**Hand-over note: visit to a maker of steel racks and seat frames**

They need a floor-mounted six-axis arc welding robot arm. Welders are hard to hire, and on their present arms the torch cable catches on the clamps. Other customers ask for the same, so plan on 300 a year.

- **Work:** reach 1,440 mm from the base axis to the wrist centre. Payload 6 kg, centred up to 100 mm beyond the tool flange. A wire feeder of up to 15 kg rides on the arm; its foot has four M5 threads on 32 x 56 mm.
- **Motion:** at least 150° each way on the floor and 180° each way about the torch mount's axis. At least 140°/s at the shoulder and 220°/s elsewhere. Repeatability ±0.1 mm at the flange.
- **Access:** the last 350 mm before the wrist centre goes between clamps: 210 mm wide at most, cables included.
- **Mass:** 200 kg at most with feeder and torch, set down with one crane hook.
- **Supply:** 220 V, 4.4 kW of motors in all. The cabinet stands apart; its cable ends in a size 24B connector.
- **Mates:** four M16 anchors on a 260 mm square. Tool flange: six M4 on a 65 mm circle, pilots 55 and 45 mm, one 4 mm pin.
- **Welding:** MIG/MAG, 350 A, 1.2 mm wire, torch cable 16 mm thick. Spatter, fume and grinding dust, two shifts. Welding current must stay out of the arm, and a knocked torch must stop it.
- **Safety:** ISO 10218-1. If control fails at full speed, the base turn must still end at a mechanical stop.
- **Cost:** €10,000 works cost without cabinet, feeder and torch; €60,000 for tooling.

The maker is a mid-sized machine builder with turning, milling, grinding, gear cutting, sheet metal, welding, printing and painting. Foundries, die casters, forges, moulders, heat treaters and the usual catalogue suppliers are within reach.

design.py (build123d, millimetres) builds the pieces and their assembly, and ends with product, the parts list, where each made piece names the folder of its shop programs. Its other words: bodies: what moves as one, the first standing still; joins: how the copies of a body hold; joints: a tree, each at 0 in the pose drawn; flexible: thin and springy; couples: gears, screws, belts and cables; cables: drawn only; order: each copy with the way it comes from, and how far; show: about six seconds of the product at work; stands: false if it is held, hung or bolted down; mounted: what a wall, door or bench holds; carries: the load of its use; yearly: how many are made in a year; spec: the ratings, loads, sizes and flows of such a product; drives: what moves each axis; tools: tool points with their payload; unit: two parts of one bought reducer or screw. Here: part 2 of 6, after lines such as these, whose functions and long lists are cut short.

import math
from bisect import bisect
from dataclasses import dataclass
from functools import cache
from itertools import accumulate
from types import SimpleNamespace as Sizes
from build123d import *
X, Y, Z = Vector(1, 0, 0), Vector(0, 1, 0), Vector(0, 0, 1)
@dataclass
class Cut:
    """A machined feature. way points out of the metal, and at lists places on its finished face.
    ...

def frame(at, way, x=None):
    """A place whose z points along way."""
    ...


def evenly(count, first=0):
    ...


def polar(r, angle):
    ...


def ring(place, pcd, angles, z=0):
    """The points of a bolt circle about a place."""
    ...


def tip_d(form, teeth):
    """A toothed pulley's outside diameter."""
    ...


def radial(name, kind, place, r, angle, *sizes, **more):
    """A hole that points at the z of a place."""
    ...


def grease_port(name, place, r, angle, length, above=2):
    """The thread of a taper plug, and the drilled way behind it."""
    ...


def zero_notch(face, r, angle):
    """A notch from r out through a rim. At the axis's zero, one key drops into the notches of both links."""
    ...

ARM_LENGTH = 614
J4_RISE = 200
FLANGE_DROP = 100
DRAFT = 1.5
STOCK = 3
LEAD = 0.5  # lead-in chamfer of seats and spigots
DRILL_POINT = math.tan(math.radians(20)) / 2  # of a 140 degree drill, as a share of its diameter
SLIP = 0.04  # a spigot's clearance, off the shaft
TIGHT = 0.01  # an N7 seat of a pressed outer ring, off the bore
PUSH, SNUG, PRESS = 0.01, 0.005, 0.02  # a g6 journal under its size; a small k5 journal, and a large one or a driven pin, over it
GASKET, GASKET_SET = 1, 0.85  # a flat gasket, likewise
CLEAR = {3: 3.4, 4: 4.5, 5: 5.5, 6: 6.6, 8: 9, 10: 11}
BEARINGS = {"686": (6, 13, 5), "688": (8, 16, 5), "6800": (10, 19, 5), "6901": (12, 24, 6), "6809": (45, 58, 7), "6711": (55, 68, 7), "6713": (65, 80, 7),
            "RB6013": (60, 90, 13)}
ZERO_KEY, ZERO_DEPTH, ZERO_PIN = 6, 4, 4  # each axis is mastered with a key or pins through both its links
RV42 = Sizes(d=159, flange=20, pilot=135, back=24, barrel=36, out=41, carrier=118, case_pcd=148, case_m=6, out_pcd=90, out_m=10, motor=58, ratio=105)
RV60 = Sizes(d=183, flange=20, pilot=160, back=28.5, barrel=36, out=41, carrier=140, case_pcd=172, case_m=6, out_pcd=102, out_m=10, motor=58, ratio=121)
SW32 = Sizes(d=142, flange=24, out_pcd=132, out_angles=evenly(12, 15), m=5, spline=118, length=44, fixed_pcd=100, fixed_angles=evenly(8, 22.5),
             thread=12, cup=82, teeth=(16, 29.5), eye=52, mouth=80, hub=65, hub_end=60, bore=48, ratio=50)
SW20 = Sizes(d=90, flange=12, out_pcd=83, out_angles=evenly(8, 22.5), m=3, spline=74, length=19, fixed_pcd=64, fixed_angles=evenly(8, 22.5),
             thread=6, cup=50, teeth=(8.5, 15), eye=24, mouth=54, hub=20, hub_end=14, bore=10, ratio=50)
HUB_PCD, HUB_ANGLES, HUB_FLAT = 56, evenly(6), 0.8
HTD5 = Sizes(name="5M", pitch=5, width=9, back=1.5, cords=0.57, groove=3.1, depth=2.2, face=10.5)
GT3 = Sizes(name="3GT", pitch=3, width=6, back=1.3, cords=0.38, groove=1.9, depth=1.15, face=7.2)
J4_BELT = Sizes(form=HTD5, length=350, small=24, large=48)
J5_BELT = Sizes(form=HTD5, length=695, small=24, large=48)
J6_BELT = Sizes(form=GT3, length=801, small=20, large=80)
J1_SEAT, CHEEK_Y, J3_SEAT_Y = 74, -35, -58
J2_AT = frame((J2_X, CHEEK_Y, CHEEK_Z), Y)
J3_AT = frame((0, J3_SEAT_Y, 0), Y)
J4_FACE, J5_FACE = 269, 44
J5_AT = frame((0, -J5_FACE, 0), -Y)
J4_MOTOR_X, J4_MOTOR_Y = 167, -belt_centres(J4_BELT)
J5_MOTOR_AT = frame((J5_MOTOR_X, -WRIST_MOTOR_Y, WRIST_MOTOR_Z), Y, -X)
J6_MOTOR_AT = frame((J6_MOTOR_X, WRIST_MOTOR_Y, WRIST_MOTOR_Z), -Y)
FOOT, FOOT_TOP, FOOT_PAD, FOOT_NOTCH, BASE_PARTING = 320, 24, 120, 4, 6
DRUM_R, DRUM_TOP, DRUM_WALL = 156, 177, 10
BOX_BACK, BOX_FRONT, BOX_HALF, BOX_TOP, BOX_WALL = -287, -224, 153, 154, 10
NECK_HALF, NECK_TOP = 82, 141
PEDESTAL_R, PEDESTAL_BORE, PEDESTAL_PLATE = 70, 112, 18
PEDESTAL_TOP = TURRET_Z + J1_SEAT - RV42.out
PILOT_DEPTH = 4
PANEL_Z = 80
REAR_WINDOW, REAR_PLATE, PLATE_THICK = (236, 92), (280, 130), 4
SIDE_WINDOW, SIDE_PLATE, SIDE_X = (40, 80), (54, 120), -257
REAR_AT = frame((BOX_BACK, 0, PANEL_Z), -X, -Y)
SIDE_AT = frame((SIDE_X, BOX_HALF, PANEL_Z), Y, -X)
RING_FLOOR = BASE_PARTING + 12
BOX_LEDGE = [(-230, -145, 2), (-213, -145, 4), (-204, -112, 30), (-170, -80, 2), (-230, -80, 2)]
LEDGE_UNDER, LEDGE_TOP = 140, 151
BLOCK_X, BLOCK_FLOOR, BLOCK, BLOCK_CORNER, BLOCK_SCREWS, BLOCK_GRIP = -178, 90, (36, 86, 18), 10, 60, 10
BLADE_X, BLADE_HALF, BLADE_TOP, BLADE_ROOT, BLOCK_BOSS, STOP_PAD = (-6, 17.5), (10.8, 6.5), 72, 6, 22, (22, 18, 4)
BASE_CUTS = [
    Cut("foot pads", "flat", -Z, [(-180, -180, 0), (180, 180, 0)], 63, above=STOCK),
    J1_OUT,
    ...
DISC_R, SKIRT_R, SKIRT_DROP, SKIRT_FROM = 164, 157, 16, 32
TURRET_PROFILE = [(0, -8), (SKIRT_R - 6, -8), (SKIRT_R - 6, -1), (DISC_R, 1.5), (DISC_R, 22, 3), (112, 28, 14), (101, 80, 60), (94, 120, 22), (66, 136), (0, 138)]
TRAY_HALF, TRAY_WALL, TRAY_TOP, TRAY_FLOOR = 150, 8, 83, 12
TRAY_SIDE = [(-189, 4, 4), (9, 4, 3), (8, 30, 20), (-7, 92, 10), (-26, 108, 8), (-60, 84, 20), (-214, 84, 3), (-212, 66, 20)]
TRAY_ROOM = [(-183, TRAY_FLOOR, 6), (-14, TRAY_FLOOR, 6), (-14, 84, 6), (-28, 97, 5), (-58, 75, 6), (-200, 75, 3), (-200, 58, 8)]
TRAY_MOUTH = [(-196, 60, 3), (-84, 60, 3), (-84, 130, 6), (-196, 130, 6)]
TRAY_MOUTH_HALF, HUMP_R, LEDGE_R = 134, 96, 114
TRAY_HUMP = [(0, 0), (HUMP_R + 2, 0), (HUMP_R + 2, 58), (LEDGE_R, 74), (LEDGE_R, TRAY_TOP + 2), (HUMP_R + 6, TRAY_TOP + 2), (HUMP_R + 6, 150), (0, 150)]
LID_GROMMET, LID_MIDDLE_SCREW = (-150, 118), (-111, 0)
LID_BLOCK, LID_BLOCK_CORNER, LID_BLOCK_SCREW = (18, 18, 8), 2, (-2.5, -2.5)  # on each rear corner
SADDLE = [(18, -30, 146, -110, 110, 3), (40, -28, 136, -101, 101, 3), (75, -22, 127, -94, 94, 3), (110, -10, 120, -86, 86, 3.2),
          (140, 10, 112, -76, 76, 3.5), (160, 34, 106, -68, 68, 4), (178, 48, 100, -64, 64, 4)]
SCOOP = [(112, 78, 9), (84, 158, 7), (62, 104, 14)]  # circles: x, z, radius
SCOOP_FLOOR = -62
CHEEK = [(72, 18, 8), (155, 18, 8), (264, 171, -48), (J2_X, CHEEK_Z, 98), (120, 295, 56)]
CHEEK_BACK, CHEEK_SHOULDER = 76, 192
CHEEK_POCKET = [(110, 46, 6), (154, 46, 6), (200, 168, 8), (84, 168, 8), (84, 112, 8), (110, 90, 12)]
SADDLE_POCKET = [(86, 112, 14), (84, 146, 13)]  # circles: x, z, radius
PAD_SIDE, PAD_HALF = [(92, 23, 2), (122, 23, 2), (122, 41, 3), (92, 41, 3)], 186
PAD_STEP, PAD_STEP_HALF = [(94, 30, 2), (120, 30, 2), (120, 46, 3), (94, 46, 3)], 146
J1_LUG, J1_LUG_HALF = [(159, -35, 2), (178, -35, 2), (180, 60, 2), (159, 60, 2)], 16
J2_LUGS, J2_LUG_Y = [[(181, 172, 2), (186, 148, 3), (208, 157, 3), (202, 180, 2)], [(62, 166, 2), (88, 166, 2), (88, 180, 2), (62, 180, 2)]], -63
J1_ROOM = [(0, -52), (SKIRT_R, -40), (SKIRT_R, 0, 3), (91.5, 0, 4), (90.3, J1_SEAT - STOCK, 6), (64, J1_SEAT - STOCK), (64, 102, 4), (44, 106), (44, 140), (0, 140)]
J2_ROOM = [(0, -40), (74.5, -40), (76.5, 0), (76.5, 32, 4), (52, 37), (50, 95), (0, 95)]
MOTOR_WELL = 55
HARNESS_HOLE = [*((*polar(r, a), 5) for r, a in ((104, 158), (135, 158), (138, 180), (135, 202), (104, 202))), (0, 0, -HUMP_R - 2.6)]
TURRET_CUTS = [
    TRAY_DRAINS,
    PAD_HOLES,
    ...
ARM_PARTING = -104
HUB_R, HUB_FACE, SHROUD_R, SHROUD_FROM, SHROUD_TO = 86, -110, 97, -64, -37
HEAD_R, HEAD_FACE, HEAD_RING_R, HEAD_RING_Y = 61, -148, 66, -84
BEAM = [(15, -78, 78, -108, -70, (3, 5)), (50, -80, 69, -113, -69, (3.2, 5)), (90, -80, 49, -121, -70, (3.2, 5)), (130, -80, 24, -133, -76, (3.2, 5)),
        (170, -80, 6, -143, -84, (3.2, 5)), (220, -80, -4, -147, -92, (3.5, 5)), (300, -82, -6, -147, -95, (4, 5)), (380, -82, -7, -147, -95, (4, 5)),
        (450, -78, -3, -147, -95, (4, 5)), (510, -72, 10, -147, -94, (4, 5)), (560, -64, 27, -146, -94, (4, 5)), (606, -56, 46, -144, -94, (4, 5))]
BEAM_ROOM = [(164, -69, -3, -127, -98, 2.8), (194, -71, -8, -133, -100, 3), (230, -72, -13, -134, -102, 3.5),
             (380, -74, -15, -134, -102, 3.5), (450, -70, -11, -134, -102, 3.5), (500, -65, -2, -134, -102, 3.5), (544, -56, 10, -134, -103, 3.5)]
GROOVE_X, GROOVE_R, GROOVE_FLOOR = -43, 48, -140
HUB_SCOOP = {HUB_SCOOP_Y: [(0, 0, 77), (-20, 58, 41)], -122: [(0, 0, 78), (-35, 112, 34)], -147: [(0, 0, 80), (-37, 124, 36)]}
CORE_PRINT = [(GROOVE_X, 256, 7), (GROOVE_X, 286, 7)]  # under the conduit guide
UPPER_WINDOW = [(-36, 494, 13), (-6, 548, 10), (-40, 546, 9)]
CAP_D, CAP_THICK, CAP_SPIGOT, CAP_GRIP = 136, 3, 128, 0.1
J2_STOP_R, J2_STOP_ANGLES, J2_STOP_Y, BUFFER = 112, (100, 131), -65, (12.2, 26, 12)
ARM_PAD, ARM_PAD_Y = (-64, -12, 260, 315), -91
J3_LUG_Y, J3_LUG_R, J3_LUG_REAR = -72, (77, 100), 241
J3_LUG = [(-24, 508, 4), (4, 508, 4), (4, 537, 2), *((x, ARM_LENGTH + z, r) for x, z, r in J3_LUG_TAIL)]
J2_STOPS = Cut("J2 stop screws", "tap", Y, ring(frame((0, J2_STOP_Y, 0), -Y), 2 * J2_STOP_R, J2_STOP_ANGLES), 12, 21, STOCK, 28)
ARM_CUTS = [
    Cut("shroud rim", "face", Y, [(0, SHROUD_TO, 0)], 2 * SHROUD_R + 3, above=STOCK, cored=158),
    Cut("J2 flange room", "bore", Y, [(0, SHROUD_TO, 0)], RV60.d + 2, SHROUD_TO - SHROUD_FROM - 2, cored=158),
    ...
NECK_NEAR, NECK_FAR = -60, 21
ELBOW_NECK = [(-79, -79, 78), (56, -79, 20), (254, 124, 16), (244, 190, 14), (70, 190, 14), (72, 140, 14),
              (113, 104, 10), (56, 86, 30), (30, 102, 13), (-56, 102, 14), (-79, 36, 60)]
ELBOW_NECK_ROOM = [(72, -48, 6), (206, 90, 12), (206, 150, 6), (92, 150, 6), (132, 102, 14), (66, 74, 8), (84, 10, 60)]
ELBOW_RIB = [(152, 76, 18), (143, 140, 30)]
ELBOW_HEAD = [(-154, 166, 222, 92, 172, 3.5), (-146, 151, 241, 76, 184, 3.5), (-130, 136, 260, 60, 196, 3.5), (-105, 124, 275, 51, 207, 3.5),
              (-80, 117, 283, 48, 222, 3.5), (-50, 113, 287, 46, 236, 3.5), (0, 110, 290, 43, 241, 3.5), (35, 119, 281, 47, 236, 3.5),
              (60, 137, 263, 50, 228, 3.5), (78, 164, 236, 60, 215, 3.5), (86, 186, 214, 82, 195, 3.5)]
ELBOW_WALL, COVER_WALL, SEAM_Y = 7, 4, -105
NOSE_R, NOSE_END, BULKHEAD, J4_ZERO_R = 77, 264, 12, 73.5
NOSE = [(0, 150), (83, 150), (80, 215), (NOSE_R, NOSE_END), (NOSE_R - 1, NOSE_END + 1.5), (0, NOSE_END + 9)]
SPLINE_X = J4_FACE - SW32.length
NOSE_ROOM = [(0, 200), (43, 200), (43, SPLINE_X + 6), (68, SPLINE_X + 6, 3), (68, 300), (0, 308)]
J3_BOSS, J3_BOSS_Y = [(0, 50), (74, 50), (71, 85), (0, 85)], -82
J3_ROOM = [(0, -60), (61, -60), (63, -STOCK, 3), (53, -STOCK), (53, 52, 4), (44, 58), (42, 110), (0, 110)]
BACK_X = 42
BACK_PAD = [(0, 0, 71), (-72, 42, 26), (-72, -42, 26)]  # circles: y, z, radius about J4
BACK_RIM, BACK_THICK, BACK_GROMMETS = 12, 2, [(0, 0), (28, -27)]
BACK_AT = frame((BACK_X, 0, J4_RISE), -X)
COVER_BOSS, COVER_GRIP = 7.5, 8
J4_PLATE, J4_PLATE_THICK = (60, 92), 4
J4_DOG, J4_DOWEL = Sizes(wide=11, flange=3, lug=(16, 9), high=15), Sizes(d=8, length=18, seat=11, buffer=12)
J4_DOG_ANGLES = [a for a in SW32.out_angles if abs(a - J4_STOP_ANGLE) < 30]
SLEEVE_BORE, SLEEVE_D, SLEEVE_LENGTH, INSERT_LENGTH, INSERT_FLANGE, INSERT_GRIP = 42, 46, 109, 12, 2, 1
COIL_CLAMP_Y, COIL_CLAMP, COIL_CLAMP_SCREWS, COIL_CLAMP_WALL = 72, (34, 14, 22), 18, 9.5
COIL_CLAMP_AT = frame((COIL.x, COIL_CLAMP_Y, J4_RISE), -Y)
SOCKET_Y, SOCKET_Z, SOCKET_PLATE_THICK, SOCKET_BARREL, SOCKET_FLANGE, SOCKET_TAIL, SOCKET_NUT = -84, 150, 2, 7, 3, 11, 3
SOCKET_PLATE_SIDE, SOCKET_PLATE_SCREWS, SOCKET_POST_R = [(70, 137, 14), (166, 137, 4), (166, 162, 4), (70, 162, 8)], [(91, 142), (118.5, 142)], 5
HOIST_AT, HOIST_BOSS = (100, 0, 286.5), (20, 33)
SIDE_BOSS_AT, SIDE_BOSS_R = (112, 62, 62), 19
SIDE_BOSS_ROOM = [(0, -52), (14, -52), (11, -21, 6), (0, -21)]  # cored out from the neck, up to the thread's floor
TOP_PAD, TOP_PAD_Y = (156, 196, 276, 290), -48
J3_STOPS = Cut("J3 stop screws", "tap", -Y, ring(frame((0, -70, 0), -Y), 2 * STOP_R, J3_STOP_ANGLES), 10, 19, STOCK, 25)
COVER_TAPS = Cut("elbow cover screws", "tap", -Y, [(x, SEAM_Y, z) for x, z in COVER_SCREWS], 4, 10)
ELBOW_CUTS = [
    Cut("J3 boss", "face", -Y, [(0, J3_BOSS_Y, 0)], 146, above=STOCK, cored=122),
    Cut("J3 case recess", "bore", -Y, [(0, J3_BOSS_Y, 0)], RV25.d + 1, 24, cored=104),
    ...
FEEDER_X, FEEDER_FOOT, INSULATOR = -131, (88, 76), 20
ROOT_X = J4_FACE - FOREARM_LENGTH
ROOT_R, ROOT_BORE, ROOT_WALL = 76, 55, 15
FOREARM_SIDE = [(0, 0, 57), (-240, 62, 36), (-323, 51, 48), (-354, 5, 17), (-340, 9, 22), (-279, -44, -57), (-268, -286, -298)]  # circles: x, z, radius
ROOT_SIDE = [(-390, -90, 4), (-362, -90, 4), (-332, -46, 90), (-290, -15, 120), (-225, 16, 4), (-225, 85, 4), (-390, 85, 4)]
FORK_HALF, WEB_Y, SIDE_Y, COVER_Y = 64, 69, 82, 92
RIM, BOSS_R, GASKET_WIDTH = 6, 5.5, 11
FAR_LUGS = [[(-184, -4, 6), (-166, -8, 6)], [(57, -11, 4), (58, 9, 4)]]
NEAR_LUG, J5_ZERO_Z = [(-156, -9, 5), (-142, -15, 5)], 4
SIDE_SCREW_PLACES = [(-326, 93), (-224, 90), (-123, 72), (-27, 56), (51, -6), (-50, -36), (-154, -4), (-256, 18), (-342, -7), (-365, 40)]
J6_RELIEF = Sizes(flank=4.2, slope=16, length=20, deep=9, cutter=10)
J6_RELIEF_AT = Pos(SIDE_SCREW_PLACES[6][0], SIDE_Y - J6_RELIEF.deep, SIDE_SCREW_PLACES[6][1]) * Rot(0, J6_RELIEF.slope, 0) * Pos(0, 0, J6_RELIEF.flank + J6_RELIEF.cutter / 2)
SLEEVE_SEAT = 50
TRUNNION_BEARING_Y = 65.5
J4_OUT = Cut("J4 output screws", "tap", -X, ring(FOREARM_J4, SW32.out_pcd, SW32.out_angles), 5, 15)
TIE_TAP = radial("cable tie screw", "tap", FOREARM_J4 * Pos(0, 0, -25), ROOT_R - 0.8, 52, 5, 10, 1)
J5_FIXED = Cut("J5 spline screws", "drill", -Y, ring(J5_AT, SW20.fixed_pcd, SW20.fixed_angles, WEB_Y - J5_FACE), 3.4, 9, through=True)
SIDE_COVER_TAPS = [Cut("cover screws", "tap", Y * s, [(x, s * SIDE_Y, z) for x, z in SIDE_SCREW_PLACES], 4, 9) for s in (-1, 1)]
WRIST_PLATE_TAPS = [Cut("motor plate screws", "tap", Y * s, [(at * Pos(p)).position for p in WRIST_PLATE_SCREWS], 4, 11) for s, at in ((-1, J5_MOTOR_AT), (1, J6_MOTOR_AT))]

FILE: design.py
FOREARM_CUTS = [
    *[Cut("cover seat", "flat", Y * s, [(-395, s * SIDE_Y, -75), (75, s * SIDE_Y, 120)], 63, above=STOCK) for s in (-1, 1)],
    *SIDE_COVER_TAPS,
    *[Cut("motor plate seat", "flat", Y * s, [(at * Pos(-34, -34)).position, (at * Pos(34, 23)).position], 10, above=20) for s, at in ((-1, J5_MOTOR_AT), (1, J6_MOTOR_AT))],
    *WRIST_PLATE_TAPS,
    Cut("J6 belt relief", "track", Y, ring(J6_RELIEF_AT, J6_RELIEF.length, evenly(2)), J6_RELIEF.cutter, above=J6_RELIEF.deep),
    Cut("J5 cap seat", "face", -Y, [(0, -WEB_Y, 0)], 80, above=STOCK + 1),
    Cut("J5 cap bore", "bore", -Y, [(0, -WEB_Y, 0)], SW20.mouth, 10, fit=True),
    J5_FIXED,
    Cut("trunnion boss", "face", Y, [(0, TRUNNION_BEARING_Y + 6, 0)], 80, above=2),
    Cut("trunnion bearing seat", "bore", Y, [(0, TRUNNION_BEARING_Y + 6, 0)], BEARINGS["6809"][1], 9, fit=True),  # the bearing floats: the reducer locates the wrist
    Cut("J5 spline seat", "track", X, [(-41, 10 - J5_FACE - SW20.length, z) for z in (-50, 50)], 20, above=82),
    Cut("root face", "face", -X, [(ROOT_X - PILOT_DEPTH, 0, 0)], 2 * ROOT_R + 4, above=7, cored=42),
    Cut("J4 output pilot", "bore", -X, [(ROOT_X - PILOT_DEPTH, 0, 0)], SW32.d, PILOT_DEPTH, cored=42, fit=True),
    Cut("sleeve collar", "bore", -X, [(ROOT_X, 0, 0)], 57, 3, cored=42),
    Cut("sleeve seat", "bore", -X, [(ROOT_X + 3, 0, 0)], SLEEVE_SEAT, ROOT_WALL - 2, cored=42, fit=True),
    J4_OUT,
    zero_notch(frame((ROOT_X - PILOT_DEPTH, 0, 0), -X, Z), J4_ZERO_R, 0),
    Cut("zero pin hole", "ream", X, [(62, 72, J5_ZERO_Z)], ZERO_PIN, 6, 1),  # a gauge spans it and the wrist's
    TIE_TAP,
]

# ---------------------------------------------------------------- Wrist
WRIST_R, WRIST_DECK, WRIST_FOOT, WRIST_GAP, WRIST_HALF, DISC_EDGE = 61, -41, -81, 28, 62, 50
WRIST_DRUM = [(0, WRIST_FOOT - 7), (WRIST_R, WRIST_FOOT - 2), (WRIST_R, -45, 9), (0, WRIST_DECK + 3)]
WRIST_CHEEK = [(0, 20), (55, 20), (54, 38, 10), (DISC_EDGE, 46, 10)]
WRIST_ROOM = [(0, -122), (39, -118), (39, -51, 3), (20, -51), (20, -14), (0, -12)]
WRIST_EARS, EAR_TOP = [(0, 0, WRIST_R + 1), (51, 48, 8), (0, 0, WRIST_R + 1), (-51, -48, 8)], -66
SPUR_MODULE, SPUR_TEETH = 1, (21, 63)
# Off each gear: 3.2 arcmin at the flange. The bevel gears are a gear maker's matched set, ground and lapped after hardening.
# The spur pair's 0.06 takes up the small pinion's growth and run-out in the quench and the scatter of the centres, 0.03 together
SPUR_BACKLASH, BEVEL_BACKLASH = 0.03, 0.01
BEVEL_MODULE, BEVEL_TEETH, BEVEL_SHIFT, BEVEL_ADDENDUM, BEVEL_DEDENDUM = 1.5, (12, 54), 0.35, 0.9, 1.1
PINION_Z = -SPUR_MODULE * sum(SPUR_TEETH) / 2
GEAR_FACE, GEAR_FLOOR = 56, 48.5
GEAR_COVER = [(0, 0, DISC_EDGE), (0, PINION_Z, 38)]
GEAR_COVER_SCREWS = [(s * x, z) for s in (-1, 1) for x, z in ((22, 38), (43, -6), (36, -30))]
GEAR_COVER_DOWELS, GEAR_DOWEL_SEAT = [(s * 39, 18) for s in (-1, 1)], 5.5  # a round dowel locates the cover, and a diamond pin clocks it
TRUNNION_PCD, TRUNNION_ANGLES, TRUNNION_SPIGOT = 34, evenly(6), 26
J6_BEARING_Z, J6_CAP_THICK, J6_CAP_PCD, J6_CAP_ANGLES = -79, 10, 106, (0, 45, 135, 180, 225, 315)
RING_PCD, RING_ANGLES = 52, evenly(8)
J6_SEALS = (75, 90, 6), (45, 52, 4)  # lower and upper lip seal
BEVEL_SHIM = 0.5  # under the bevel ring, picked from 0.2 to 0.8 to set the backlash
PINION_SHIM = 0.2  # behind the pinion's outer bearing, picked to take up the end play
# Each input shaft is located by its 6800, which the pulley clamps. Its inner bearing slides in the housing against a wave washer
J5_SHAFT_Y, J6_SHAFT_Y = 38, 43
WAVE_ROOM, WAVE_FREE, WAVE_THICK = 1, 1.4, 0.2
TOOL_PCD, TOOL_ANGLES, TOOL_PIN_ANGLE = 65, evenly(6), 90  # hollow-wrist tool flange: pilots 55 h7 and 45 H7, six M4, 10 deep, a 4 H7 pin hole
J5_OUT = Cut("J5 output screws", "tap", -Y, ring(J5_AT, SW20.out_pcd, SW20.out_angles), 3, 9)
GEAR_COVER_TAPS = Cut("gear cover screws", "tap", Y, [(x, GEAR_FACE, z) for x, z in GEAR_COVER_SCREWS], 3, 7)
GEAR_DOWELS = Cut("gear cover dowels", "ream", Y, [(x, GEAR_FACE, z) for x, z in GEAR_COVER_DOWELS], 4, 6)
J6_CAP_TAPS = Cut("J6 cap screws", "tap", -Z, ring(Pos(0, 0, WRIST_FOOT), J6_CAP_PCD, J6_CAP_ANGLES), 4, 12)
J5_ZERO_PIN = (58, -40, J5_ZERO_Z)
WRIST_GREASE = Cut("wrist grease port", "tap", X, [(WRIST_R, -11, -59)], 8, 10, 2, 12, pitch=1)
WRIST_VENT = grease_port("wrist grease outlet", Pos(0, 0, -59), WRIST_R - 1, 170, 19)
WRIST_CUTS = [
    Cut("cap seat", "face", -Z, [(0, 0, WRIST_FOOT)], 164, above=7, cored=76),
    Cut("J6 bearing seat", "bore", -Z, [(0, 0, WRIST_FOOT)], 90, 15, cored=76, fit=True),
    Cut("bevel ring room", "bore", -Z, [(0, 0, WRIST_FOOT + 15)], 84, 18.5, cored=38),
    Cut("upper seal seat", "bore", -Z, [(0, 0, -47.5)], 52, 4, cored=38, fit=True),
    Cut("cable way", "bore", -Z, [(0, 0, -43.5)], 47, 6, cored=38),
    J6_CAP_TAPS,
    Cut("J5 rim", "face", -Y, [(0, -WRIST_HALF, 0)], 2 * DISC_EDGE + 4, above=5),
    Cut("J5 reducer seat", "bore", -Y, [(0, -WRIST_HALF, 0)], SW20.d, WRIST_HALF - J5_FACE, fit=True),
    Cut("J5 shaft bearing seat", "bore", -Y, [J5_AT.position], BEARINGS["688"][1], J5_FACE - J5_SHAFT_Y + WAVE_ROOM, fit=True),
    J5_OUT,
    Cut("gear cover seat", "flat", Y, [(-75, GEAR_FACE, -105), (75, GEAR_FACE, 70)], 63, above=11),
    Cut("wheel room", "bore", Y, [(0, GEAR_FACE, PINION_Z)], 68, GEAR_FACE - GEAR_FLOOR),
    Cut("spur pinion room", "bore", Y, [(0, GEAR_FACE, 0)], 27, GEAR_FACE - GEAR_FLOOR),
    Cut("pinion bearing seat", "bore", Y, [(0, GEAR_FLOOR, PINION_Z)], BEARINGS["6901"][1], 5.5, fit=True),
    Cut("bevel pinion room", "bore", Y, [(0, 43, PINION_Z)], 22.4, 10.5),
    Cut("J6 shaft bearing seat", "bore", Y, [(0, GEAR_FLOOR, 0)], BEARINGS["686"][1], GEAR_FLOOR - J6_SHAFT_Y + WAVE_ROOM, fit=True),
    GEAR_COVER_TAPS,
    GEAR_DOWELS,
    WRIST_GREASE,
    Cut("wrist grease way", "drill", X, WRIST_GREASE.at, 6.8, 21, through=True),
    *WRIST_VENT,
    Cut("zero pin hole", "ream", X, [J5_ZERO_PIN], ZERO_PIN, 6, 1),
]

# ---------------------------------------------------------------- Torch
SENSOR_TOP, SENSOR_PCD, SENSOR_ANGLES, SENSOR_PIN_PCD, SENSOR_PIN_ANGLE = -102, 92, evenly(8), 88, 157.5
# Adapter and disc insulate the torch: no screw or pin comes within 10 of the other side along a surface
ADAPTER_D, ADAPTER_DROP, ADAPTER_SEAT, DISC_THICK, SENSOR_FLANGE = 100, 12, 5, 2, 6
SENSOR_FLOOR = -FLANGE_DROP - ADAPTER_DROP - DISC_THICK - SENSOR_TOP
LAMP_AT, LAMP_D = frame((46, 0, -56), X), 7
SENSOR_SOCKET = frame((0, 21, -40), -Y, Z)  # in the sensor's bore
HOLDER_TOP, HOLDER_SPIGOT, HOLDER_R = -215, 30, 23
# Two pins in the holder key it to the sensor and the neck to it; the set screws bear in a groove and on flats
KEY_PIN, KEY_PIN_ANGLE, SPIGOT_GROOVE, NECK_FLAT = 4, 135, 1, 0.5
TUBE_D, TUBE_WALL, TUBE_TOP, TUBE_DROP, TUBE_RADIUS, TUBE_ANGLE, TUBE_END, TUBE_THREAD = 18, 2, -229, 71, 70, 30, 87, 10
# The neck's copper core carries current, gas and the wire's liner; a sleeve keeps jacket, nozzle and sensor dead
CORE_D, CORE_BORE, CORE_ABOVE, CORE_BEYOND, CORE_THREAD, CORE_PIN = 12, 7, 22, 41, 12, 20
LINER_D, WIRE_D, TIP_SEAT, TIP_END, STICK_OUT, CABLE_END = 4.2, 1.2, 60, 99, 15, 64
# The torch cable ends in a rotary coupling, so J4 and J6 twist neither the cable nor a joint that carries current. The neck's core plugs into
# the coupling's socket, and pulls out once the two neck screws are slack. A set screw under the boot holds the coupling's sleeve in the sensor
SWIVEL = Sizes(sleeve=20, groove=18.4, screw_z=40, start=26, end=46, collar=(14, 32, 36))
SWIVEL_SCREW = frame((0, SWIVEL.groove / 2, TUBE_TOP - SENSOR_TOP + SWIVEL.screw_z), Y)
NOZZLE_AT = Pos(-TUBE_RADIUS, 0, TUBE_TOP - TUBE_DROP) * Rot(0, TUBE_ANGLE, 0) * Pos(TUBE_RADIUS, 0, TUBE_THREAD - TUBE_END) * Rot(180, 0, 0)
NECK_SWELL = [(8, -18), (10, -12), (10, 0), (8, 0)]  # r, z from the nozzle seat

# ---------------------------------------------------------------- Turned pieces
# Outside, then bore: the z where it starts, then (diameter, z where that ends); a pair of diameters is a cone.
HEX, WHEEL_HEX, WHEEL_GRIP = 8, 10, 0.03  # hexagons that carry the torque, across flats
HEX_PLAY = 0.1  # off an input shaft's hexagon: its pulley slides on, and the end screw clamps it
PULLEY_FLANGE, PULLEY_HUB, PULLEY_GAP = 1.5, 7.5, 4
BELT_Y, WRIST_PULLEY_Y = 75.75, 69
SHOULDER_CAP = ((0, (CAP_SPIGOT + CAP_GRIP, 8), (CAP_D, 8 + CAP_THICK)), (0, (CAP_SPIGOT - 6, 8)))
J4_SLEEVE = ((0, (SLEEVE_SEAT + 0.08, ROOT_WALL - 3), (56, ROOT_WALL), (SLEEVE_D, SLEEVE_LENGTH)), (0, (SLEEVE_BORE, SLEEVE_LENGTH)))
J4_PULLEY = ((0, (71, 19), (80, 19 + PULLEY_FLANGE), (tip_d(HTD5, J4_BELT.large), 32)), (0, (SW32.hub, 3), (SW32.bore, 32)))
WRIST_PULLEY = ((0, (12.8, 6), (tip_d(HTD5, J5_BELT.large), 6 + HTD5.face), (80, 18)), (0, (7.8, 12), (60, 18)))
J6_PULLEY = ((0, (12.8, 6), (tip_d(GT3, J6_BELT.large), 6 + GT3.face), (80, 15)), (0, (7.8, 12), (60, 15)))
INPUT_SEAL, INPUT_SEAL_Y = (12, 19, 3), 63.5  # between the grease and the belt
J5_SHAFT = ((0, (8 + SNUG, 5), (SW20.bore + PRESS, 20), (INPUT_SEAL[0], 26), (10 - PUSH, 30.8), (9.6, 42.5)), None)
J5_CAP_Y, J5_CAP = 60, ((0, (30, 1), (SW20.mouth - SLIP, 9), (72, 11)), (0, (19 - TIGHT, 9), (16.5, 11)))
J6_SHAFT = ((0, (6 + SNUG, 5), (8, 6), (SPUR_MODULE * (SPUR_TEETH[0] + 2), 12.5), (INPUT_SEAL[0], 21), (10 - PUSH, 25.8), (9.6, 37.5)), None)
HEX_LENGTH = 11.7
TRUNNION_Y, TRUNNION = 58, ((0, (TRUNNION_SPIGOT - SLIP, 4), (45 + PRESS, 14.5), (49, 16)), (0, (19 - TIGHT, 11), (16.5, 16)))
WHEEL_Y, J6_WHEEL = 49, ((0, (15.5, 0.5), (SPUR_MODULE * (SPUR_TEETH[1] + 2), 6.5)), (0, (9.8, 6.5)))
BEVEL_PINION = ((33.5, ((18.1, 21.66), 40.1), (21.66, 41), (14.5, 43), (12 + SNUG, 48.8), (11.8, 55.3), (8, 56), (6 + SNUG, 60.7)), None)  # from the cone's apex
BEVEL_RING = ((6.8, ((67.6, 81.4), 8.2), (81.4, 18), (68, 24 - BEVEL_SHIM)), (6.8, (66.6, 15), (46, 20), (60, 24 - BEVEL_SHIM)))  # from the cone's apex
TOOL_FLANGE = ((-3, (55 - SLIP / 2, 0), (75, 20), (69, 21), (60, 34), (60 - SLIP, 37.5), (45, 59)), (-3, (45, 2), (40, 59)))
TORCH_ADAPTER = ((-ADAPTER_DROP, (ADAPTER_D - 2 * SLIP, 7)), (-ADAPTER_DROP, (40, -3.5), (55, 0), (76, 7)))
NECK_HOLDER = ((-61, (33, -57), ((36, 2 * HOLDER_R), -25), (2 * HOLDER_R, 0)), (-61, (TUBE_D, TUBE_TOP - HOLDER_TOP), (HOLDER_SPIGOT, 0)))
J5_SHAFT_FLAT = Cut("flat for the wave generator", "track", -Z, [(SW20.bore / 2 - HUB_FLAT - SLIP + 5, y, J5_SHAFT[0][2][1]) for y in (-12, 12)], 10, above=20)
J4_PULLEY_HOLES = Cut("hub screws", "drill", Z, ring(Pos(0, 0, 22), HUB_PCD, HUB_ANGLES), 3.4, 19, 10, 6, through=True)
J5_CAP_HOLES = Cut("spline screws", "drill", Z, ring(Pos(0, 0, J5_CAP[0][-1][1]), SW20.fixed_pcd, SW20.fixed_angles), 3.4, 2, through=True)
TRUNNION_HOLES = Cut("trunnion screws", "drill", Z, ring(Pos(0, 0, 10.5), TRUNNION_PCD, TRUNNION_ANGLES), 3.4, 6.5, 5.5, 6, through=True)
RING_HOLES = Cut("ring screws", "drill", -Z, ring(Pos(0, 0, 15), RING_PCD, RING_ANGLES), 3.4, 5, through=True)
RING_TAPS = Cut("ring screws", "tap", Z, ring(Pos(0, 0, 37.5), RING_PCD, RING_ANGLES), 3, 8)
TOOL_TAPS = Cut("tool screws", "tap", -Z, ring(Pos(), TOOL_PCD, TOOL_ANGLES), 4, 10)
TOOL_PIN = Cut("tool pin", "ream", -Z, ring(Pos(), TOOL_PCD, [TOOL_PIN_ANGLE]), KEY_PIN, 7)
ADAPTER_HOLES = Cut("tool screws", "drill", -Z, ring(Pos(0, 0, -ADAPTER_SEAT), TOOL_PCD, TOOL_ANGLES), 4.5, ADAPTER_SEAT, ADAPTER_DROP - ADAPTER_SEAT, 8, through=True)
ADAPTER_TAPS = Cut("sensor screws", "tap", -Z, ring(Pos(0, 0, -ADAPTER_DROP), SENSOR_PCD, SENSOR_ANGLES), 4, 10)
ADAPTER_PINS = [Cut("tool pin", "ream", Z, TOOL_PIN.at, KEY_PIN, 6),
                Cut("sensor pin", "ream", -Z, ring(Pos(0, 0, -ADAPTER_DROP), SENSOR_PIN_PCD, [SENSOR_PIN_ANGLE]), KEY_PIN, 6)]
HOLDER_TAPS = [Cut("set screws", "tap", way, [way * HOLDER_R - Z * 6], 5, HOLDER_R - HOLDER_SPIGOT / 2 + SPIGOT_GROOVE, through=True) for way in (X, Y, -X, -Y)]
NECK_TAPS = [Cut("neck set screws", "tap", way, [way * HOLDER_R - Z * 20], 5, HOLDER_R - TUBE_D / 2 + NECK_FLAT, through=True) for way in (Y, -X)]
HOLDER_PIN = radial("holder key pin", "ream", Pos(0, 0, -11.5), HOLDER_R, KEY_PIN_ANGLE, KEY_PIN, HOLDER_R - HOLDER_SPIGOT / 2, through=True)
NECK_PIN = radial("neck key pin", "ream", Pos(0, 0, -18), HOLDER_R, KEY_PIN_ANGLE, KEY_PIN, HOLDER_R - TUBE_D / 2, through=True)

# ---------------------------------------------------------------- Milled pieces
GEAR_COVER_THICK = WRIST_HALF - GEAR_FACE
GEAR_COVER_HOLES = Cut("cover screws", "drill", Y, [(x, 3, z) for x, z in GEAR_COVER_SCREWS], 3.4, 3, 3, 6, through=True)
GEAR_COVER_CUTS = [
    Cut("trunnion pilot", "bore", -Y, [(0, 0, 0)], TRUNNION_SPIGOT, GEAR_COVER_THICK + 0.5, fit=True),
    Cut("pinion bearing seat", "bore", -Y, [(0, 0, PINION_Z)], BEARINGS["686"][1], BEARINGS["686"][2] + PINION_SHIM, fit=True),
    Cut("dowels", "ream", -Y, [(x, 0, z) for x, z in GEAR_COVER_DOWELS], 4, GEAR_COVER_THICK, through=True),
    Cut("trunnion screws", "tap", Y, ring(frame((0, GEAR_COVER_THICK, 0), Y, -Z), TRUNNION_PCD, TRUNNION_ANGLES), 3, GEAR_COVER_THICK, through=True),
    GEAR_COVER_HOLES,
]
J6_CAP_SPIGOT, J6_CAP_PILOT = J6_BEARING_Z - WRIST_FOOT + GASKET_SET, BEARINGS["RB6013"][1] - 0.2  # the spigot clamps the bearing, the gasket gives
J6_CAP_HOLES = Cut("cap screws", "drill", -Z, ring(Pos(0, 0, -6), J6_CAP_PCD, J6_CAP_ANGLES), 4.5, 6, 5, 8, through=True)
J6_CAP_CUTS = [
    Cut("seal seat", "bore", -Z, [(0, 0, -J6_CAP_THICK)], 90, 7, fit=True),
    Cut("flange way", "bore", -Z, [(0, 0, 7 - J6_CAP_THICK)], 80, 6.5),
    J6_CAP_HOLES,
    Cut("zero pin hole", "ream", -Z, ring(Pos(0, 0, -J6_CAP_THICK), J6_CAP_PCD, [TOOL_PIN_ANGLE]), ZERO_PIN, 6),  # a gauge spans it and the flange's pin hole
]
BLOCK_HOLES = Cut("block screws", "drill", Z, ring(Pos(0, 0, BLOCK_GRIP), BLOCK_SCREWS, evenly(2, 90)), CLEAR[8], BLOCK_GRIP, BLOCK[2] - BLOCK_GRIP, 15, through=True)
J4_DOG_HOLES = Cut("dog screws", "drill", Z, ring(Pos(0, 0, J4_DOG.flange), SW32.out_pcd, J4_DOG_ANGLES), CLEAR[SW32.m], J4_DOG.flange, through=True)
LID_BLOCK_HOLE = Cut("lid screw", "drill", Z, [(*LID_BLOCK_SCREW, 4)], CLEAR[4], 4, LID_BLOCK[2] - 4, 8, through=True)
# The feeder's live screw heads lie 9 deep, and the bracket's earthed screws end in blind holes under 5 of laminate
INSULATOR_HOLES = Cut("feeder screws", "drill", -Z, [(u * 16, v * 28, INSULATOR - 6) for u in (-1, 1) for v in (-1, 1)], 5.5, 6, INSULATOR - 6, 10, through=True)
INSULATOR_TAPS = Cut("bracket screws", "tap", -Z, [(u * 34, v * 28, 0) for u in (-1, 1) for v in (-1, 1)], 5, 12.5)


# ================================================================ Modelling helpers
def arc(start, end, centre, r):
    """The arc from start to end about centre: anticlockwise if r is positive."""
    a, b = (math.atan2(p.Y - centre.Y, p.X - centre.X) for p in (start, end))
    sweep = (b - a) % math.tau if r > 0 else -((a - b) % math.tau)
    return Edge.make_three_point_arc(start, centre + Vector(*polar(abs(r), math.degrees(a + sweep / 2))), end)


def tangents(circles):
    """The straight runs between circles (u, v, r) that are passed anticlockwise; a negative r is a hollow."""
    runs = []
    for (u0, v0, r0), (u1, v1, r1) in zip(circles, circles[1:] + circles[:1]):
        out = math.degrees(math.atan2(v1 - v0, u1 - u0) - math.acos((r0 - r1) / math.hypot(u1 - u0, v1 - v0)))
        runs.append((Vector(u0, v0) + Vector(*polar(r0, out)), Vector(u1, v1) + Vector(*polar(r1, out))))
    return runs


def contour(circles, grow=0):
    """The closed outline round circles, grown outward."""
    circles = [(u, v, r + grow) for u, v, r in circles]
    if len(circles) == 1:
        return Wire.make_circle(circles[0][2], Plane((*circles[0][:2], 0)))
    runs, edges = tangents(circles), []
    for k, (u, v, r) in enumerate(circles):
        edges += [arc(runs[k - 1][1], runs[k][0], Vector(u, v), r)] if r else []
        edges.append(Edge.make_line(*runs[k]))
    return Wire(edges)


def corners(points):
    """The circles that round the corners (u, v, r) of an anticlockwise polygon; r may be left off."""
    circles = []
    for k, (u, v, *r) in enumerate(points):
        here = Vector(u, v)
        a, b = ((Vector(p[:2]) - here).normalized() for p in (points[k - 1], points[(k + 1) % len(points)]))
        centre = here + (a + b).normalized() * (r[0] / math.sin(math.acos(a.dot(b)) / 2)) if r else here
        circles.append((centre.X, centre.Y, math.copysign(r[0], b.cross(a).Z) if r else 0))
    return circles


def oblong(u0, u1, v0, v1, r):
    return corners([(u0, v0, r), (u1, v0, r), (u1, v1, r), (u0, v1, r)])


def prism(circles, plane, h0, h1, grow=0):
    """An outline extruded square from h0 to h1 over a plane."""
    return Solid.extrude(plane.offset(h0) * Face(contour(circles, grow)), plane.z_dir * (h1 - h0))


def drafted(circles, plane, h0, h1, edge=0, draft=DRAFT):
    """An outline drawn from h0 to h1 with draft: widest in the plane, and true to size at its farther end. edge rounds the ends."""
    slope, far = math.tan(math.radians(draft)), max(-h0, h1)
    solid = Solid.make_loft([plane.offset(h) * contour(circles, slope * (far - abs(h))) for h in sorted({h0, 0, h1})], ruled=True)
    rims = [e for e in solid.edges() if any(h and all(abs(plane.to_local_coords(e @ t).Z - h) < 1e-4 for t in (0, 1)) for h in (h0, h1))]
    return solid.fillet(edge, rims) if edge else solid


def spun(profile, place=Location()):
    """A solid of revolution about the z of a place, from anticlockwise corners (r, z, radius)."""
    return place * Solid.revolve(Plane.XZ * Face(contour(corners(profile))), 360, Axis.Z)


def peg(at, way, r, length, draft=0):
    """A round boss that ends with radius r, length along way from at."""
    plane = Plane(frame(at, way))
    return Solid.make_cone(r + length * math.tan(math.radians(draft)), r, length, plane) if draft else Solid.make_cylinder(r, length, plane)


def block(x0, x1, y0, y1, z0, z1):
    return Solid.make_box(x1 - x0, y1 - y0, z1 - z0, Plane((x0, y0, z0)))


def side(y):
    """The upright plane at y: u is x, v is z, and heights count toward -y."""
    return Plane.XZ.offset(-y)


def section(x, y0, y1, z0, z1, n, mid, slope):
    """A rounded section across X. n: 2 an ellipse, 6 nearly square, above and below mid; both halves lean in by slope."""
    y, half, edges = (y0 + y1) / 2, (y1 - y0) / 2, []
    for high, power in zip((z1 - mid, z0 - mid), n):
        lean = slope * abs(high)
        turns = [k * math.pi / 200 for k in range(201)]
        rise = [abs(math.sin(t)) ** (2 / power) if 0 < k < 200 else 0 for k, t in enumerate(turns)]
        fine = [(x, y + (half - lean * r) * math.copysign(abs(math.cos(t)) ** (2 / power), math.cos(t)), mid + high * r) for t, r in zip(turns, rise)]
        run = [0, *accumulate(map(math.dist, fine, fine[1:]))]
        spots = [(bisect(run, s := run[-1] * k / 12) - 1, s) for k in range(1, 12)]
        between = [Vector(fine[i]) + (Vector(fine[i + 1]) - Vector(fine[i])) * ((s - run[i]) / (run[i + 1] - run[i])) for i, s in spots]
        ways = [Vector(0, -lean, way * high).normalized() * (run[-1] / 12) for way in (1, -1)]
        edges.append(Edge.make_spline([Vector(fine[0]), *between, Vector(fine[-1])], ways, parameters=list(range(13)), scale=False))
    return Wire(edges)


def even(rows, count):
    """Rows at even steps, on curves that pass through the given ones and never overshoot them."""
    steps = [math.hypot(b[0] - a[0], max(abs(v - u) for u, v in zip(a[1:5], b[1:5]))) for a, b in zip(rows, rows[1:])]
    rates = [[(v - u) / h for u, v in zip(a, b)] for a, b, h in zip(rows, rows[1:], steps)]
    slopes = [rates[0], *([2 * p * q / (p + q) if p * q > 0 else 0 for p, q in zip(a, b)] for a, b in zip(rates, rates[1:])), rates[-1]]
    for i in range(count):
        s, k = i * sum(steps) / (count - 1), 0
        while k < len(steps) - 1 and s > steps[k]:
            s, k = s - steps[k], k + 1
        t, h = s / steps[k], steps[k]
        yield [(1 + 2 * t) * (1 - t) ** 2 * a + t * (1 - t) ** 2 * h * p + t * t * (3 - 2 * t) * b + t * t * (t - 1) * h * q
               for a, b, p, q in zip(rows[k], rows[k + 1], slopes[k], slopes[k + 1])]


def body(rows, along, wall=0, parting=None, count=20):
    """A smooth loft through rows along Y (y, z0, z1, x0, x1, n) or Z (z, x0, x1, y0, y1, n); with wall, the room inside it."""
    rows = [(*r[:5], *(r[5] if isinstance(r[5], tuple) else (r[5], r[5]))) for r in rows]
    if wall:
        near = [(rows[max(k - 1, 0)], rows[min(k + 1, len(rows) - 1)]) for k in range(len(rows))]
        slopes = [(b[2] - b[1] - a[2] + a[1]) / (b[0] - a[0]) / 2 for a, b in near]
        rows = [(r[0] + wall * s / math.hypot(1, s), r[1] + wall, r[2] - wall, r[3] + wall, r[4] - wall, *r[5:]) for r, s in zip(rows, slopes)]
    plane = Plane((0, 0, 0), along, Y if along == Z else X)
    slope = math.tan(math.radians(2 * DRAFT)) if parting else 0
    return Solid.make_loft([plane * section(*r[:5], r[5:], parting or (r[3] + r[4]) / 2, slope) for r in even(rows, count)])


def hole_depths(cut):
    """A hole's drill, how deep its full diameter goes, and how deep its tap or reamer goes."""
    if cut.kind == "tap":
        tapped = cut.depth + 2.5 * cut.pitch * cut.through
        return round(cut.d - cut.pitch + 0.01, 1), tapped + 2 * cut.pitch, tapped
    if cut.kind == "ream":
        return cut.d - 0.2, cut.depth + 1 + cut.through, cut.depth + cut.through
    return cut.d, cut.depth + cut.through, 0

def cutters(cut):
    """The solids that a machined feature takes away."""
    r, top = cut.d / 2, cut.above + 0.2
    place = frame(cut.at[0], cut.way)
    flat = [Plane(place).to_local_coords(Vector(p)) for p in cut.at]
    if cut.kind == "flat":
        (u0, u1), (v0, v1) = sorted(p.X for p in flat), sorted(p.Y for p in flat)
        ends = dict.fromkeys((round(u, 3), round(v, 3), r) for u, v in ((u0 + r, v0 + r), (u1 - r, v0 + r), (u1 - r, v1 - r), (u0 + r, v1 - r)))
        return [prism(list(ends), Plane(place), 0, top)]
    if cut.kind == "track":
        legs = [prism([(a.X, a.Y, r), (b.X, b.Y, r)], Plane(place), 0, top) for a, b in zip(flat, flat[1:])]
        return [legs[0].fuse(*legs[1:])] if legs[1:] else legs
    if cut.kind == "face":
        inner = max(min(cut.cored / 2, r - 20), 0)
        return [spun([(inner, 0), (r, 0), (r, top), (inner, top)], place)]
    if cut.kind in ("bore", "spot"):
        profile = [(0, -cut.depth), (r, -cut.depth), *([(r, -LEAD), (r + LEAD + top, top)] if cut.fit else [(r, top)])]
    else:
        drill, drilled, sized = hole_depths(cut)
        profile = [(0, -drilled - DRILL_POINT * drill * (cut.kind == "ream")), (drill / 2, -drilled)]
        profile += [(drill / 2, -sized), (r, -sized)] if sized else []
        profile += [(r, 0), (cut.spot / 2, 0), (cut.spot / 2, top)] if cut.spot else [(r, top)]
    tool = spun([*profile, (0, top)])
    return [frame(p, cut.way) * tool for p in cut.at]


def machine(cuts):
    """Takes machined features out of the part that is being built."""
    add([tool for cut in cuts for tool in cutters(cut)], mode=Mode.SUBTRACT)


# ================================================================ Castings: the form, its cores, then the machining
def ledge_outline(s):
    """The ledge between box and neck on the side s (-1 or 1)."""
    return corners([(x, -s * y, r) for x, y, r in BOX_LEDGE][::-s])


@cache
def base_form():
    parting, half, inner = Plane.XY.offset(BASE_PARTING), FOOT / 2, FOOT / 2 - FOOT_PAD
    with BuildPart() as form:
        add(drafted(oblong(FOOT_NOTCH / 2 - half, half - FOOT_NOTCH / 2, FOOT_NOTCH / 2 - half, half - FOOT_NOTCH / 2, 8), parting, 0, FOOT_TOP - BASE_PARTING - 1))
        with PolarLocations(0, 4):
            add(drafted(oblong(inner, half + 1, inner, half + 1, 6), parting, -BASE_PARTING - STOCK, FOOT_TOP - BASE_PARTING, 1.5))
        add(drafted(oblong(BOX_FRONT - 20, -100, 3 - BOX_HALF, BOX_HALF - 3, 6), parting, 0, FOOT_TOP - BASE_PARTING - 2))
        add(peg(parting.origin, Z, DRUM_R - 2.5, DRUM_TOP + STOCK - BASE_PARTING, 1.2))
        add(peg((0, 0, DRUM_TOP), Z, PEDESTAL_R + 6, PEDESTAL_TOP + PILOT_DEPTH + STOCK - DRUM_TOP, DRAFT))
        add(drafted(oblong(BOX_BACK - 2, BOX_FRONT - 3, -BOX_HALF - 1, BOX_HALF + 1.5, 4), parting, 0, BOX_TOP - BASE_PARTING, 3))
        add(drafted(oblong(BOX_FRONT - 20, -100, -NECK_HALF, NECK_HALF, 6), parting, 0, NECK_TOP - BASE_PARTING, 4))
        add(drafted(oblong(-160, -110, -NECK_HALF - 12, NECK_HALF + 12, 5), parting, 0, NECK_TOP - BASE_PARTING - 2, 3))
        add(drafted(oblong(BOX_FRONT - 20, -208, -NECK_HALF - 5, NECK_HALF + 5, 6), parting, 0, BOX_TOP - BASE_PARTING - 2, 4))
        add([drafted(ledge_outline(s), Plane.XY.offset(LEDGE_UNDER), 0, LEDGE_TOP - LEDGE_UNDER, 1.5) for s in (-1, 1)])
        add(peg((0, 0, PEDESTAL_TOP + 20), -Z, 54, 20 - STOCK, 5), mode=Mode.SUBTRACT)
        well = centred((BLOCK[0] - 2 * STOCK - 1, BLOCK[1] - 2 * STOCK - 1), BLOCK_CORNER - STOCK, (BLOCK_X, 0))
        add(drafted(well, Plane.XY.offset(NECK_TOP + 1), BLOCK_FLOOR + STOCK - NECK_TOP - 1, 0, 3), mode=Mode.SUBTRACT)
    return form.part


@cache
def base_cores():
    parting, floor, ring_r = Plane.XY.offset(BASE_PARTING), RING_FLOOR, DRUM_R - DRUM_WALL - 2
    with BuildPart() as room:  # ring space, neck and box
        add(prism(oblong(BOX_WALL - NECK_HALF, NECK_HALF - BOX_WALL, floor + 1, NECK_TOP - 12, 8), Plane.YZ, BOX_FRONT - 20, -110))
        add(prism(oblong(BLOCK_X - 28, -100, BLOCK_FLOOR - BLOCK_BOSS, BOX_TOP, 10), Plane.XZ, -BLOCK[1] / 2 - 12, BLOCK[1] / 2 + 12), mode=Mode.SUBTRACT)
        add(spun([(PEDESTAL_R + 3, floor, 8), (ring_r + 2, floor, 8), (ring_r, DRUM_TOP), (ring_r - 2, 250), (0, 250), (0, 226), (PEDESTAL_R, 226)]))
        add(prism(oblong(BOX_WALL - BOX_HALF, BOX_HALF - BOX_WALL, floor, BOX_TOP - 12, 5), Plane.YZ, BOX_BACK + BOX_WALL, BOX_FRONT - 11))
        for place, (wide, high) in ((REAR_AT, REAR_WINDOW), (SIDE_AT, SIDE_WINDOW)):
            add(prism(oblong(-wide / 2, wide / 2, -high / 2, high / 2, 5), Plane(place), -BOX_WALL - 2, 20))
        add(drafted(oblong(BOX_BACK - 40, BOX_BACK - 2, -125, 125, 3), parting, 0, 130))
        add(drafted(oblong(SIDE_X - 23, SIDE_X + 23, BOX_HALF + 2, BOX_HALF + 36, 3), parting, 0, 124))
        add([block(BOX_BACK - 2, BOX_BACK + 5, -140, 140, 0, PANEL_Z - REAR_WINDOW[1] / 2)], mode=Mode.SUBTRACT)
    hollow = spun([(0, -30), (PEDESTAL_BORE / 2, -30), (PEDESTAL_BORE / 2 + 2, BASE_PARTING), (PEDESTAL_BORE / 2, PEDESTAL_TOP - PEDESTAL_PLATE - 2, 2),
                   (0, PEDESTAL_TOP - PEDESTAL_PLATE - 2)])
    return [room.part, hollow]


def make_base():
    with BuildPart() as base:
        add(base_form())
        add(base_cores(), mode=Mode.SUBTRACT)
        machine(BASE_CUTS)
    return base.part


@cache
def turret_form():
    motor_y = CHEEK_Y + RV60.motor + STOCK
    with BuildPart() as skirt:
        add(spun([(SKIRT_R - 4, -SKIRT_DROP - 1), (DISC_R, -SKIRT_DROP + 1), (DISC_R, 5), (SKIRT_R - 4, 5)]))
        add(drafted(oblong(SKIRT_FROM, 200, -40, 40, 2), Plane.XZ, -170, 170), mode=Mode.INTERSECT)
    with BuildPart() as cheek:
        add(drafted(CHEEK, Plane.XZ, -CHEEK_BACK, STOCK - CHEEK_Y, 3))
        add(prism(corners([(motor_y, CHEEK_SHOULDER + 26, 10), (CHEEK_BACK - 14, CHEEK_SHOULDER + 6, 14), (CHEEK_BACK + 2, CHEEK_SHOULDER - 16), (CHEEK_BACK + 2, 400),
                           (motor_y, 400)]), Plane.YZ, 0, 300), mode=Mode.SUBTRACT)
    with BuildPart() as saddle:
        add(body(SADDLE, Z, count=12))
        add(drafted(SCOOP, side(SCOOP_FLOOR - 45), -45, 0, 6, 18), mode=Mode.SUBTRACT)
    with BuildPart() as form:
        add(spun(TURRET_PROFILE))
        add([skirt.part, cheek.part, saddle.part])
        add(drafted(corners(TRAY_SIDE), Plane.XZ, -TRAY_HALF, TRAY_HALF, 2, 1.2))
        add([drafted(corners(pad), Plane.XZ, -half, half, 1.5, 1.2) for pad, half in ((PAD_SIDE, PAD_HALF), (PAD_STEP, PAD_STEP_HALF))])
        add(drafted(corners(J1_LUG), Plane.XZ, -J1_LUG_HALF, J1_LUG_HALF, 1.5))
        add([drafted(corners(lug), side(CHEEK_Y + 5), 0, CHEEK_Y + 5 - J2_LUG_Y, 1.5) for lug in J2_LUGS])
    return form.part


@cache
def turret_cores():
    seat = J1_SEAT + RV42.motor + STOCK
    with BuildPart() as tray:
        add(prism(corners(TRAY_ROOM), Plane.XZ, TRAY_WALL - TRAY_HALF, TRAY_HALF - TRAY_WALL))
        add(drafted(corners(TRAY_MOUTH), Plane.XZ, -TRAY_MOUTH_HALF, TRAY_MOUTH_HALF, draft=1.2))
        add([spun(TRAY_HUMP), peg((*LID_MIDDLE_SCREW, TRAY_TOP + 1.5), -Z, 6.5, 17)], mode=Mode.SUBTRACT)
        add(prism(HARNESS_HOLE, Plane.XY, 0, 20))
    with BuildPart() as centre:
        add(spun(J1_ROOM))
        add(drafted(oblong(-MOTOR_WELL, MOTOR_WELL, seat, seat + 70, 3), Plane.XZ, -MOTOR_WELL, MOTOR_WELL))
    with BuildPart() as pocket:
        add([drafted(corners(CHEEK_POCKET), Plane.XZ, -115, 20, 5), drafted(SADDLE_POCKET, Plane.XZ, -112, 48, 8)])
    return [centre.part, tray.part, spun(J2_ROOM, J2_AT), pocket.part]


def make_turret():
    with BuildPart() as turret:
        add(turret_form())
        add(turret_cores(), mode=Mode.SUBTRACT)
        machine(TURRET_CUTS)
    return turret.part


@cache
def lower_arm_form():
    hub, head = frame((0, 0, 0), Y), frame((0, 0, ARM_LENGTH), Y, Z)
    rim, ring_face = SHROUD_TO + STOCK, HEAD_RING_Y + STOCK
    stop_pad = [(*polar(r, a), 12) for r, angles in ((J2_STOP_R, J2_STOP_ANGLES), (HUB_R - 6, J2_STOP_ANGLES[::-1])) for a in angles]
    with BuildPart() as form:
        add(body(BEAM, Z, parting=ARM_PARTING, count=24))
        add(spun([(0, 110), (GROOVE_R, 110), (GROOVE_R, 490, 200), (GROOVE_R - 14, 570), (0, 570)], frame((GROOVE_X, GROOVE_FLOOR - 1 - GROOVE_R, 0), Z, -Y)), mode=Mode.SUBTRACT)
        add(spun([(0, HUB_FACE), (HUB_R - 0.5, HUB_FACE, 4), (HUB_R, ARM_PARTING), (HUB_R, SHROUD_FROM - 2, 2),
                  (SHROUD_R, SHROUD_FROM - 2, 2), (SHROUD_R - 0.5, rim), (0, rim)], hub))
        add(spun([(0, HEAD_FACE), (HEAD_R - 1, HEAD_FACE, 11), (HEAD_R + 1, ARM_PARTING - 2), (HEAD_RING_R, ARM_PARTING), (HEAD_RING_R - 0.6, ring_face), (0, ring_face)], head))
        add(drafted(corners(J3_LUG), side(ARM_PARTING), ARM_PARTING - J3_LUG_Y, 0, 1.5))
        add(drafted(oblong(*ARM_PAD, 4), side(ARM_PARTING), ARM_PARTING - ARM_PAD_Y, 0, 1.5))
        add(drafted(stop_pad, side(ARM_PARTING), ARM_PARTING - J2_STOP_Y + 0.5, 2))
        add([peg(Vector(p) - Y, Y, 11, STOCK + 0.5, 10) for p in J2_STOPS.at])
        add(spun([(0, SHROUD_FROM - 8), (64, SHROUD_FROM - 8), (65, SHROUD_FROM), (81, SHROUD_FROM, 2), (83, rim + 1), (0, rim + 1)], hub), mode=Mode.SUBTRACT)
        add(peg((0, ring_face + 1, ARM_LENGTH), -Y, 53, 14, 5), mode=Mode.SUBTRACT)
        add(Solid.make_loft([side(y) * contour(circles) for y, circles in HUB_SCOOP.items()], ruled=True), mode=Mode.SUBTRACT)
        add(peg((0, HUB_FACE, 0), Y, CAP_SPIGOT / 2 - 4, 15, 5), mode=Mode.SUBTRACT)
    return form.part


@cache
def lower_arm_cores():
    with BuildPart() as room:
        add(body(BEAM_ROOM, Z, count=14))
        add(prism(CORE_PRINT, side(-126), 0, 20, 8), mode=Mode.SUBTRACT)  # a rim round the print's hole
        add([drafted(window, side(-109), 0, 70) for window in (CORE_PRINT, UPPER_WINDOW)])
    return [room.part]


def make_lower_arm():
    with BuildPart() as arm:
        add(lower_arm_form())
        add(lower_arm_cores(), mode=Mode.SUBTRACT)
        machine(ARM_CUTS)
    return arm.part


@cache
def elbow_head(wall=0):
    return body(ELBOW_HEAD, Y, wall)


@cache
def elbow_housing_form():
    with BuildPart() as pad:
        add(prism(BACK_PAD, Plane(BACK_AT), -40, 10))
        add(drafted(oblong(BACK_X - 2, 120, 100, 300, 2), Plane.XZ, -100, 100), mode=Mode.INTERSECT)
    with BuildPart() as form:
        add(elbow_head())
        split(bisect_by=side(SEAM_Y - STOCK), keep=Keep.BOTTOM)
        add(drafted(corners(ELBOW_NECK), Plane.XZ, -NECK_FAR, -NECK_NEAR, 8))
        add(spun(NOSE, frame((0, 0, J4_RISE), X, -Z)))
        add(pad.part)
        add(spun(J3_BOSS, frame((0, 0, 0), -Y, -X)))
        add(drafted(ELBOW_RIB, side(NECK_NEAR + 4), 0, 18, 14, 25))
        add([peg(Vector(p) + Y * 20, -Y, 10.5, 22, 8) for p in J3_STOPS.at])
        add(peg((SIDE_BOSS_AT[0], 10, SIDE_BOSS_AT[2]), Y, SIDE_BOSS_R, SIDE_BOSS_AT[1] - 8, 3))
        add(drafted(oblong(*TOP_PAD, 3), Plane.XZ, -10, -TOP_PAD_Y, 1.5))
    return form.part


@cache
def elbow_housing_cores():
    post_x = J4_MOTOR_X + J4_PLATE_THICK - STOCK
    with BuildPart() as room:
        add(elbow_head(ELBOW_WALL))
        split(bisect_by=Plane.YZ.offset(SPLINE_X - BULKHEAD), keep=Keep.BOTTOM)
        add(prism(corners(ELBOW_NECK_ROOM), Plane.XZ, ELBOW_WALL + 1 - NECK_FAR, -NECK_NEAR - ELBOW_WALL - 1))
        add(spun(NOSE_ROOM, frame((0, 0, J4_RISE), X, -Z)))
        add(spun(SIDE_BOSS_ROOM, frame(SIDE_BOSS_AT, Y)))
        add(prism(BACK_PAD, Plane(BACK_AT), -40, 40, -BACK_RIM) & drafted(oblong(BACK_X - 26, 120, 100, 300, 2), Plane.XZ, -100, 100))
        add([prism([(-72, J4_RISE + v, 6), (-59, J4_RISE + v, 6)], Plane.YZ, post_x, SPLINE_X) for v in (-38, 38)], mode=Mode.SUBTRACT)
        add([peg(Vector(p) - Y * STOCK, Y, COVER_BOSS, 20) for p in COVER_TAPS.at], mode=Mode.SUBTRACT)
        add(peg(J3_STOPS.at[0], Y, 12, 28), mode=Mode.SUBTRACT)
        add(prism(centred(COIL_CLAMP, 2), Plane(COIL_CLAMP_AT), -12, 0, 1), mode=Mode.SUBTRACT)
        for x, z in SOCKET_PLATE_SCREWS:
            add(prism([(x, z - 24, SOCKET_POST_R + 0.5), (x, z, SOCKET_POST_R + 0.3)], side(SOCKET_Y + 1), -15, 0), mode=Mode.SUBTRACT)
            add(peg((x, SOCKET_Y + 2, z), -Y, SOCKET_POST_R, 4), mode=Mode.SUBTRACT)
        add(spun([(0, -HOIST_BOSS[1]), (HOIST_BOSS[0] - 7, -HOIST_BOSS[1], 3), (HOIST_BOSS[0], -8), (HOIST_BOSS[0] + 8, 0), (0, 0)], Pos(HOIST_AT)), mode=Mode.SUBTRACT)
    return [room.part, spun(J3_ROOM, J3_AT)]


def make_elbow_housing():
    with BuildPart() as housing:
        add(elbow_housing_form())
        add(elbow_housing_cores(), mode=Mode.SUBTRACT)
        machine(ELBOW_CUTS)
    return housing.part


def belt_room(plane, depth):
    """The hollow inside a prong's rim or a side cover, between its screw bosses, from a plane down."""
    with BuildPart() as room:
        add(drafted([(x, z, r - RIM) for x, z, r in FOREARM_SIDE], plane, min(depth, 0), max(depth, 0), draft=3))
        add([peg(plane.from_local_coords((x, z, depth)), plane.z_dir * -depth, BOSS_R, abs(depth), 3) for x, z in SIDE_SCREW_PLACES], mode=Mode.SUBTRACT)
    return room.part


@cache
def forearm_form():
    raw, rim = SIDE_Y + STOCK, ROOT_X - PILOT_DEPTH
    with BuildPart() as form:
        add(spun([(0, rim - 7), (ROOT_R, rim - 1.5), (ROOT_R, rim + 16, 30), (ROOT_R - 3, rim + 45, 60), (ROOT_R - 1, rim + 150), (0, rim + 150)], frame((0, 0, 0), X, Z)))
        add(drafted(corners(ROOT_SIDE), Plane.XZ, -raw, raw), mode=Mode.INTERSECT)
        add(drafted(FOREARM_SIDE, Plane.XZ, -raw, raw))
        add([drafted(lug, Plane.XZ, 2 - SIDE_Y, 0, 1.5) for lug in FAR_LUGS])
        add(drafted(NEAR_LUG, Plane.XZ, 0, SIDE_Y - 2, 1.5))
        for s in (-1, 1):
            add(belt_room(side(s * raw), s * (raw - WEB_Y - 0.5)), mode=Mode.SUBTRACT)
            add(peg((0, s * WEB_Y, 0), Y * s, 38, 3.5, 10))
    return form.part
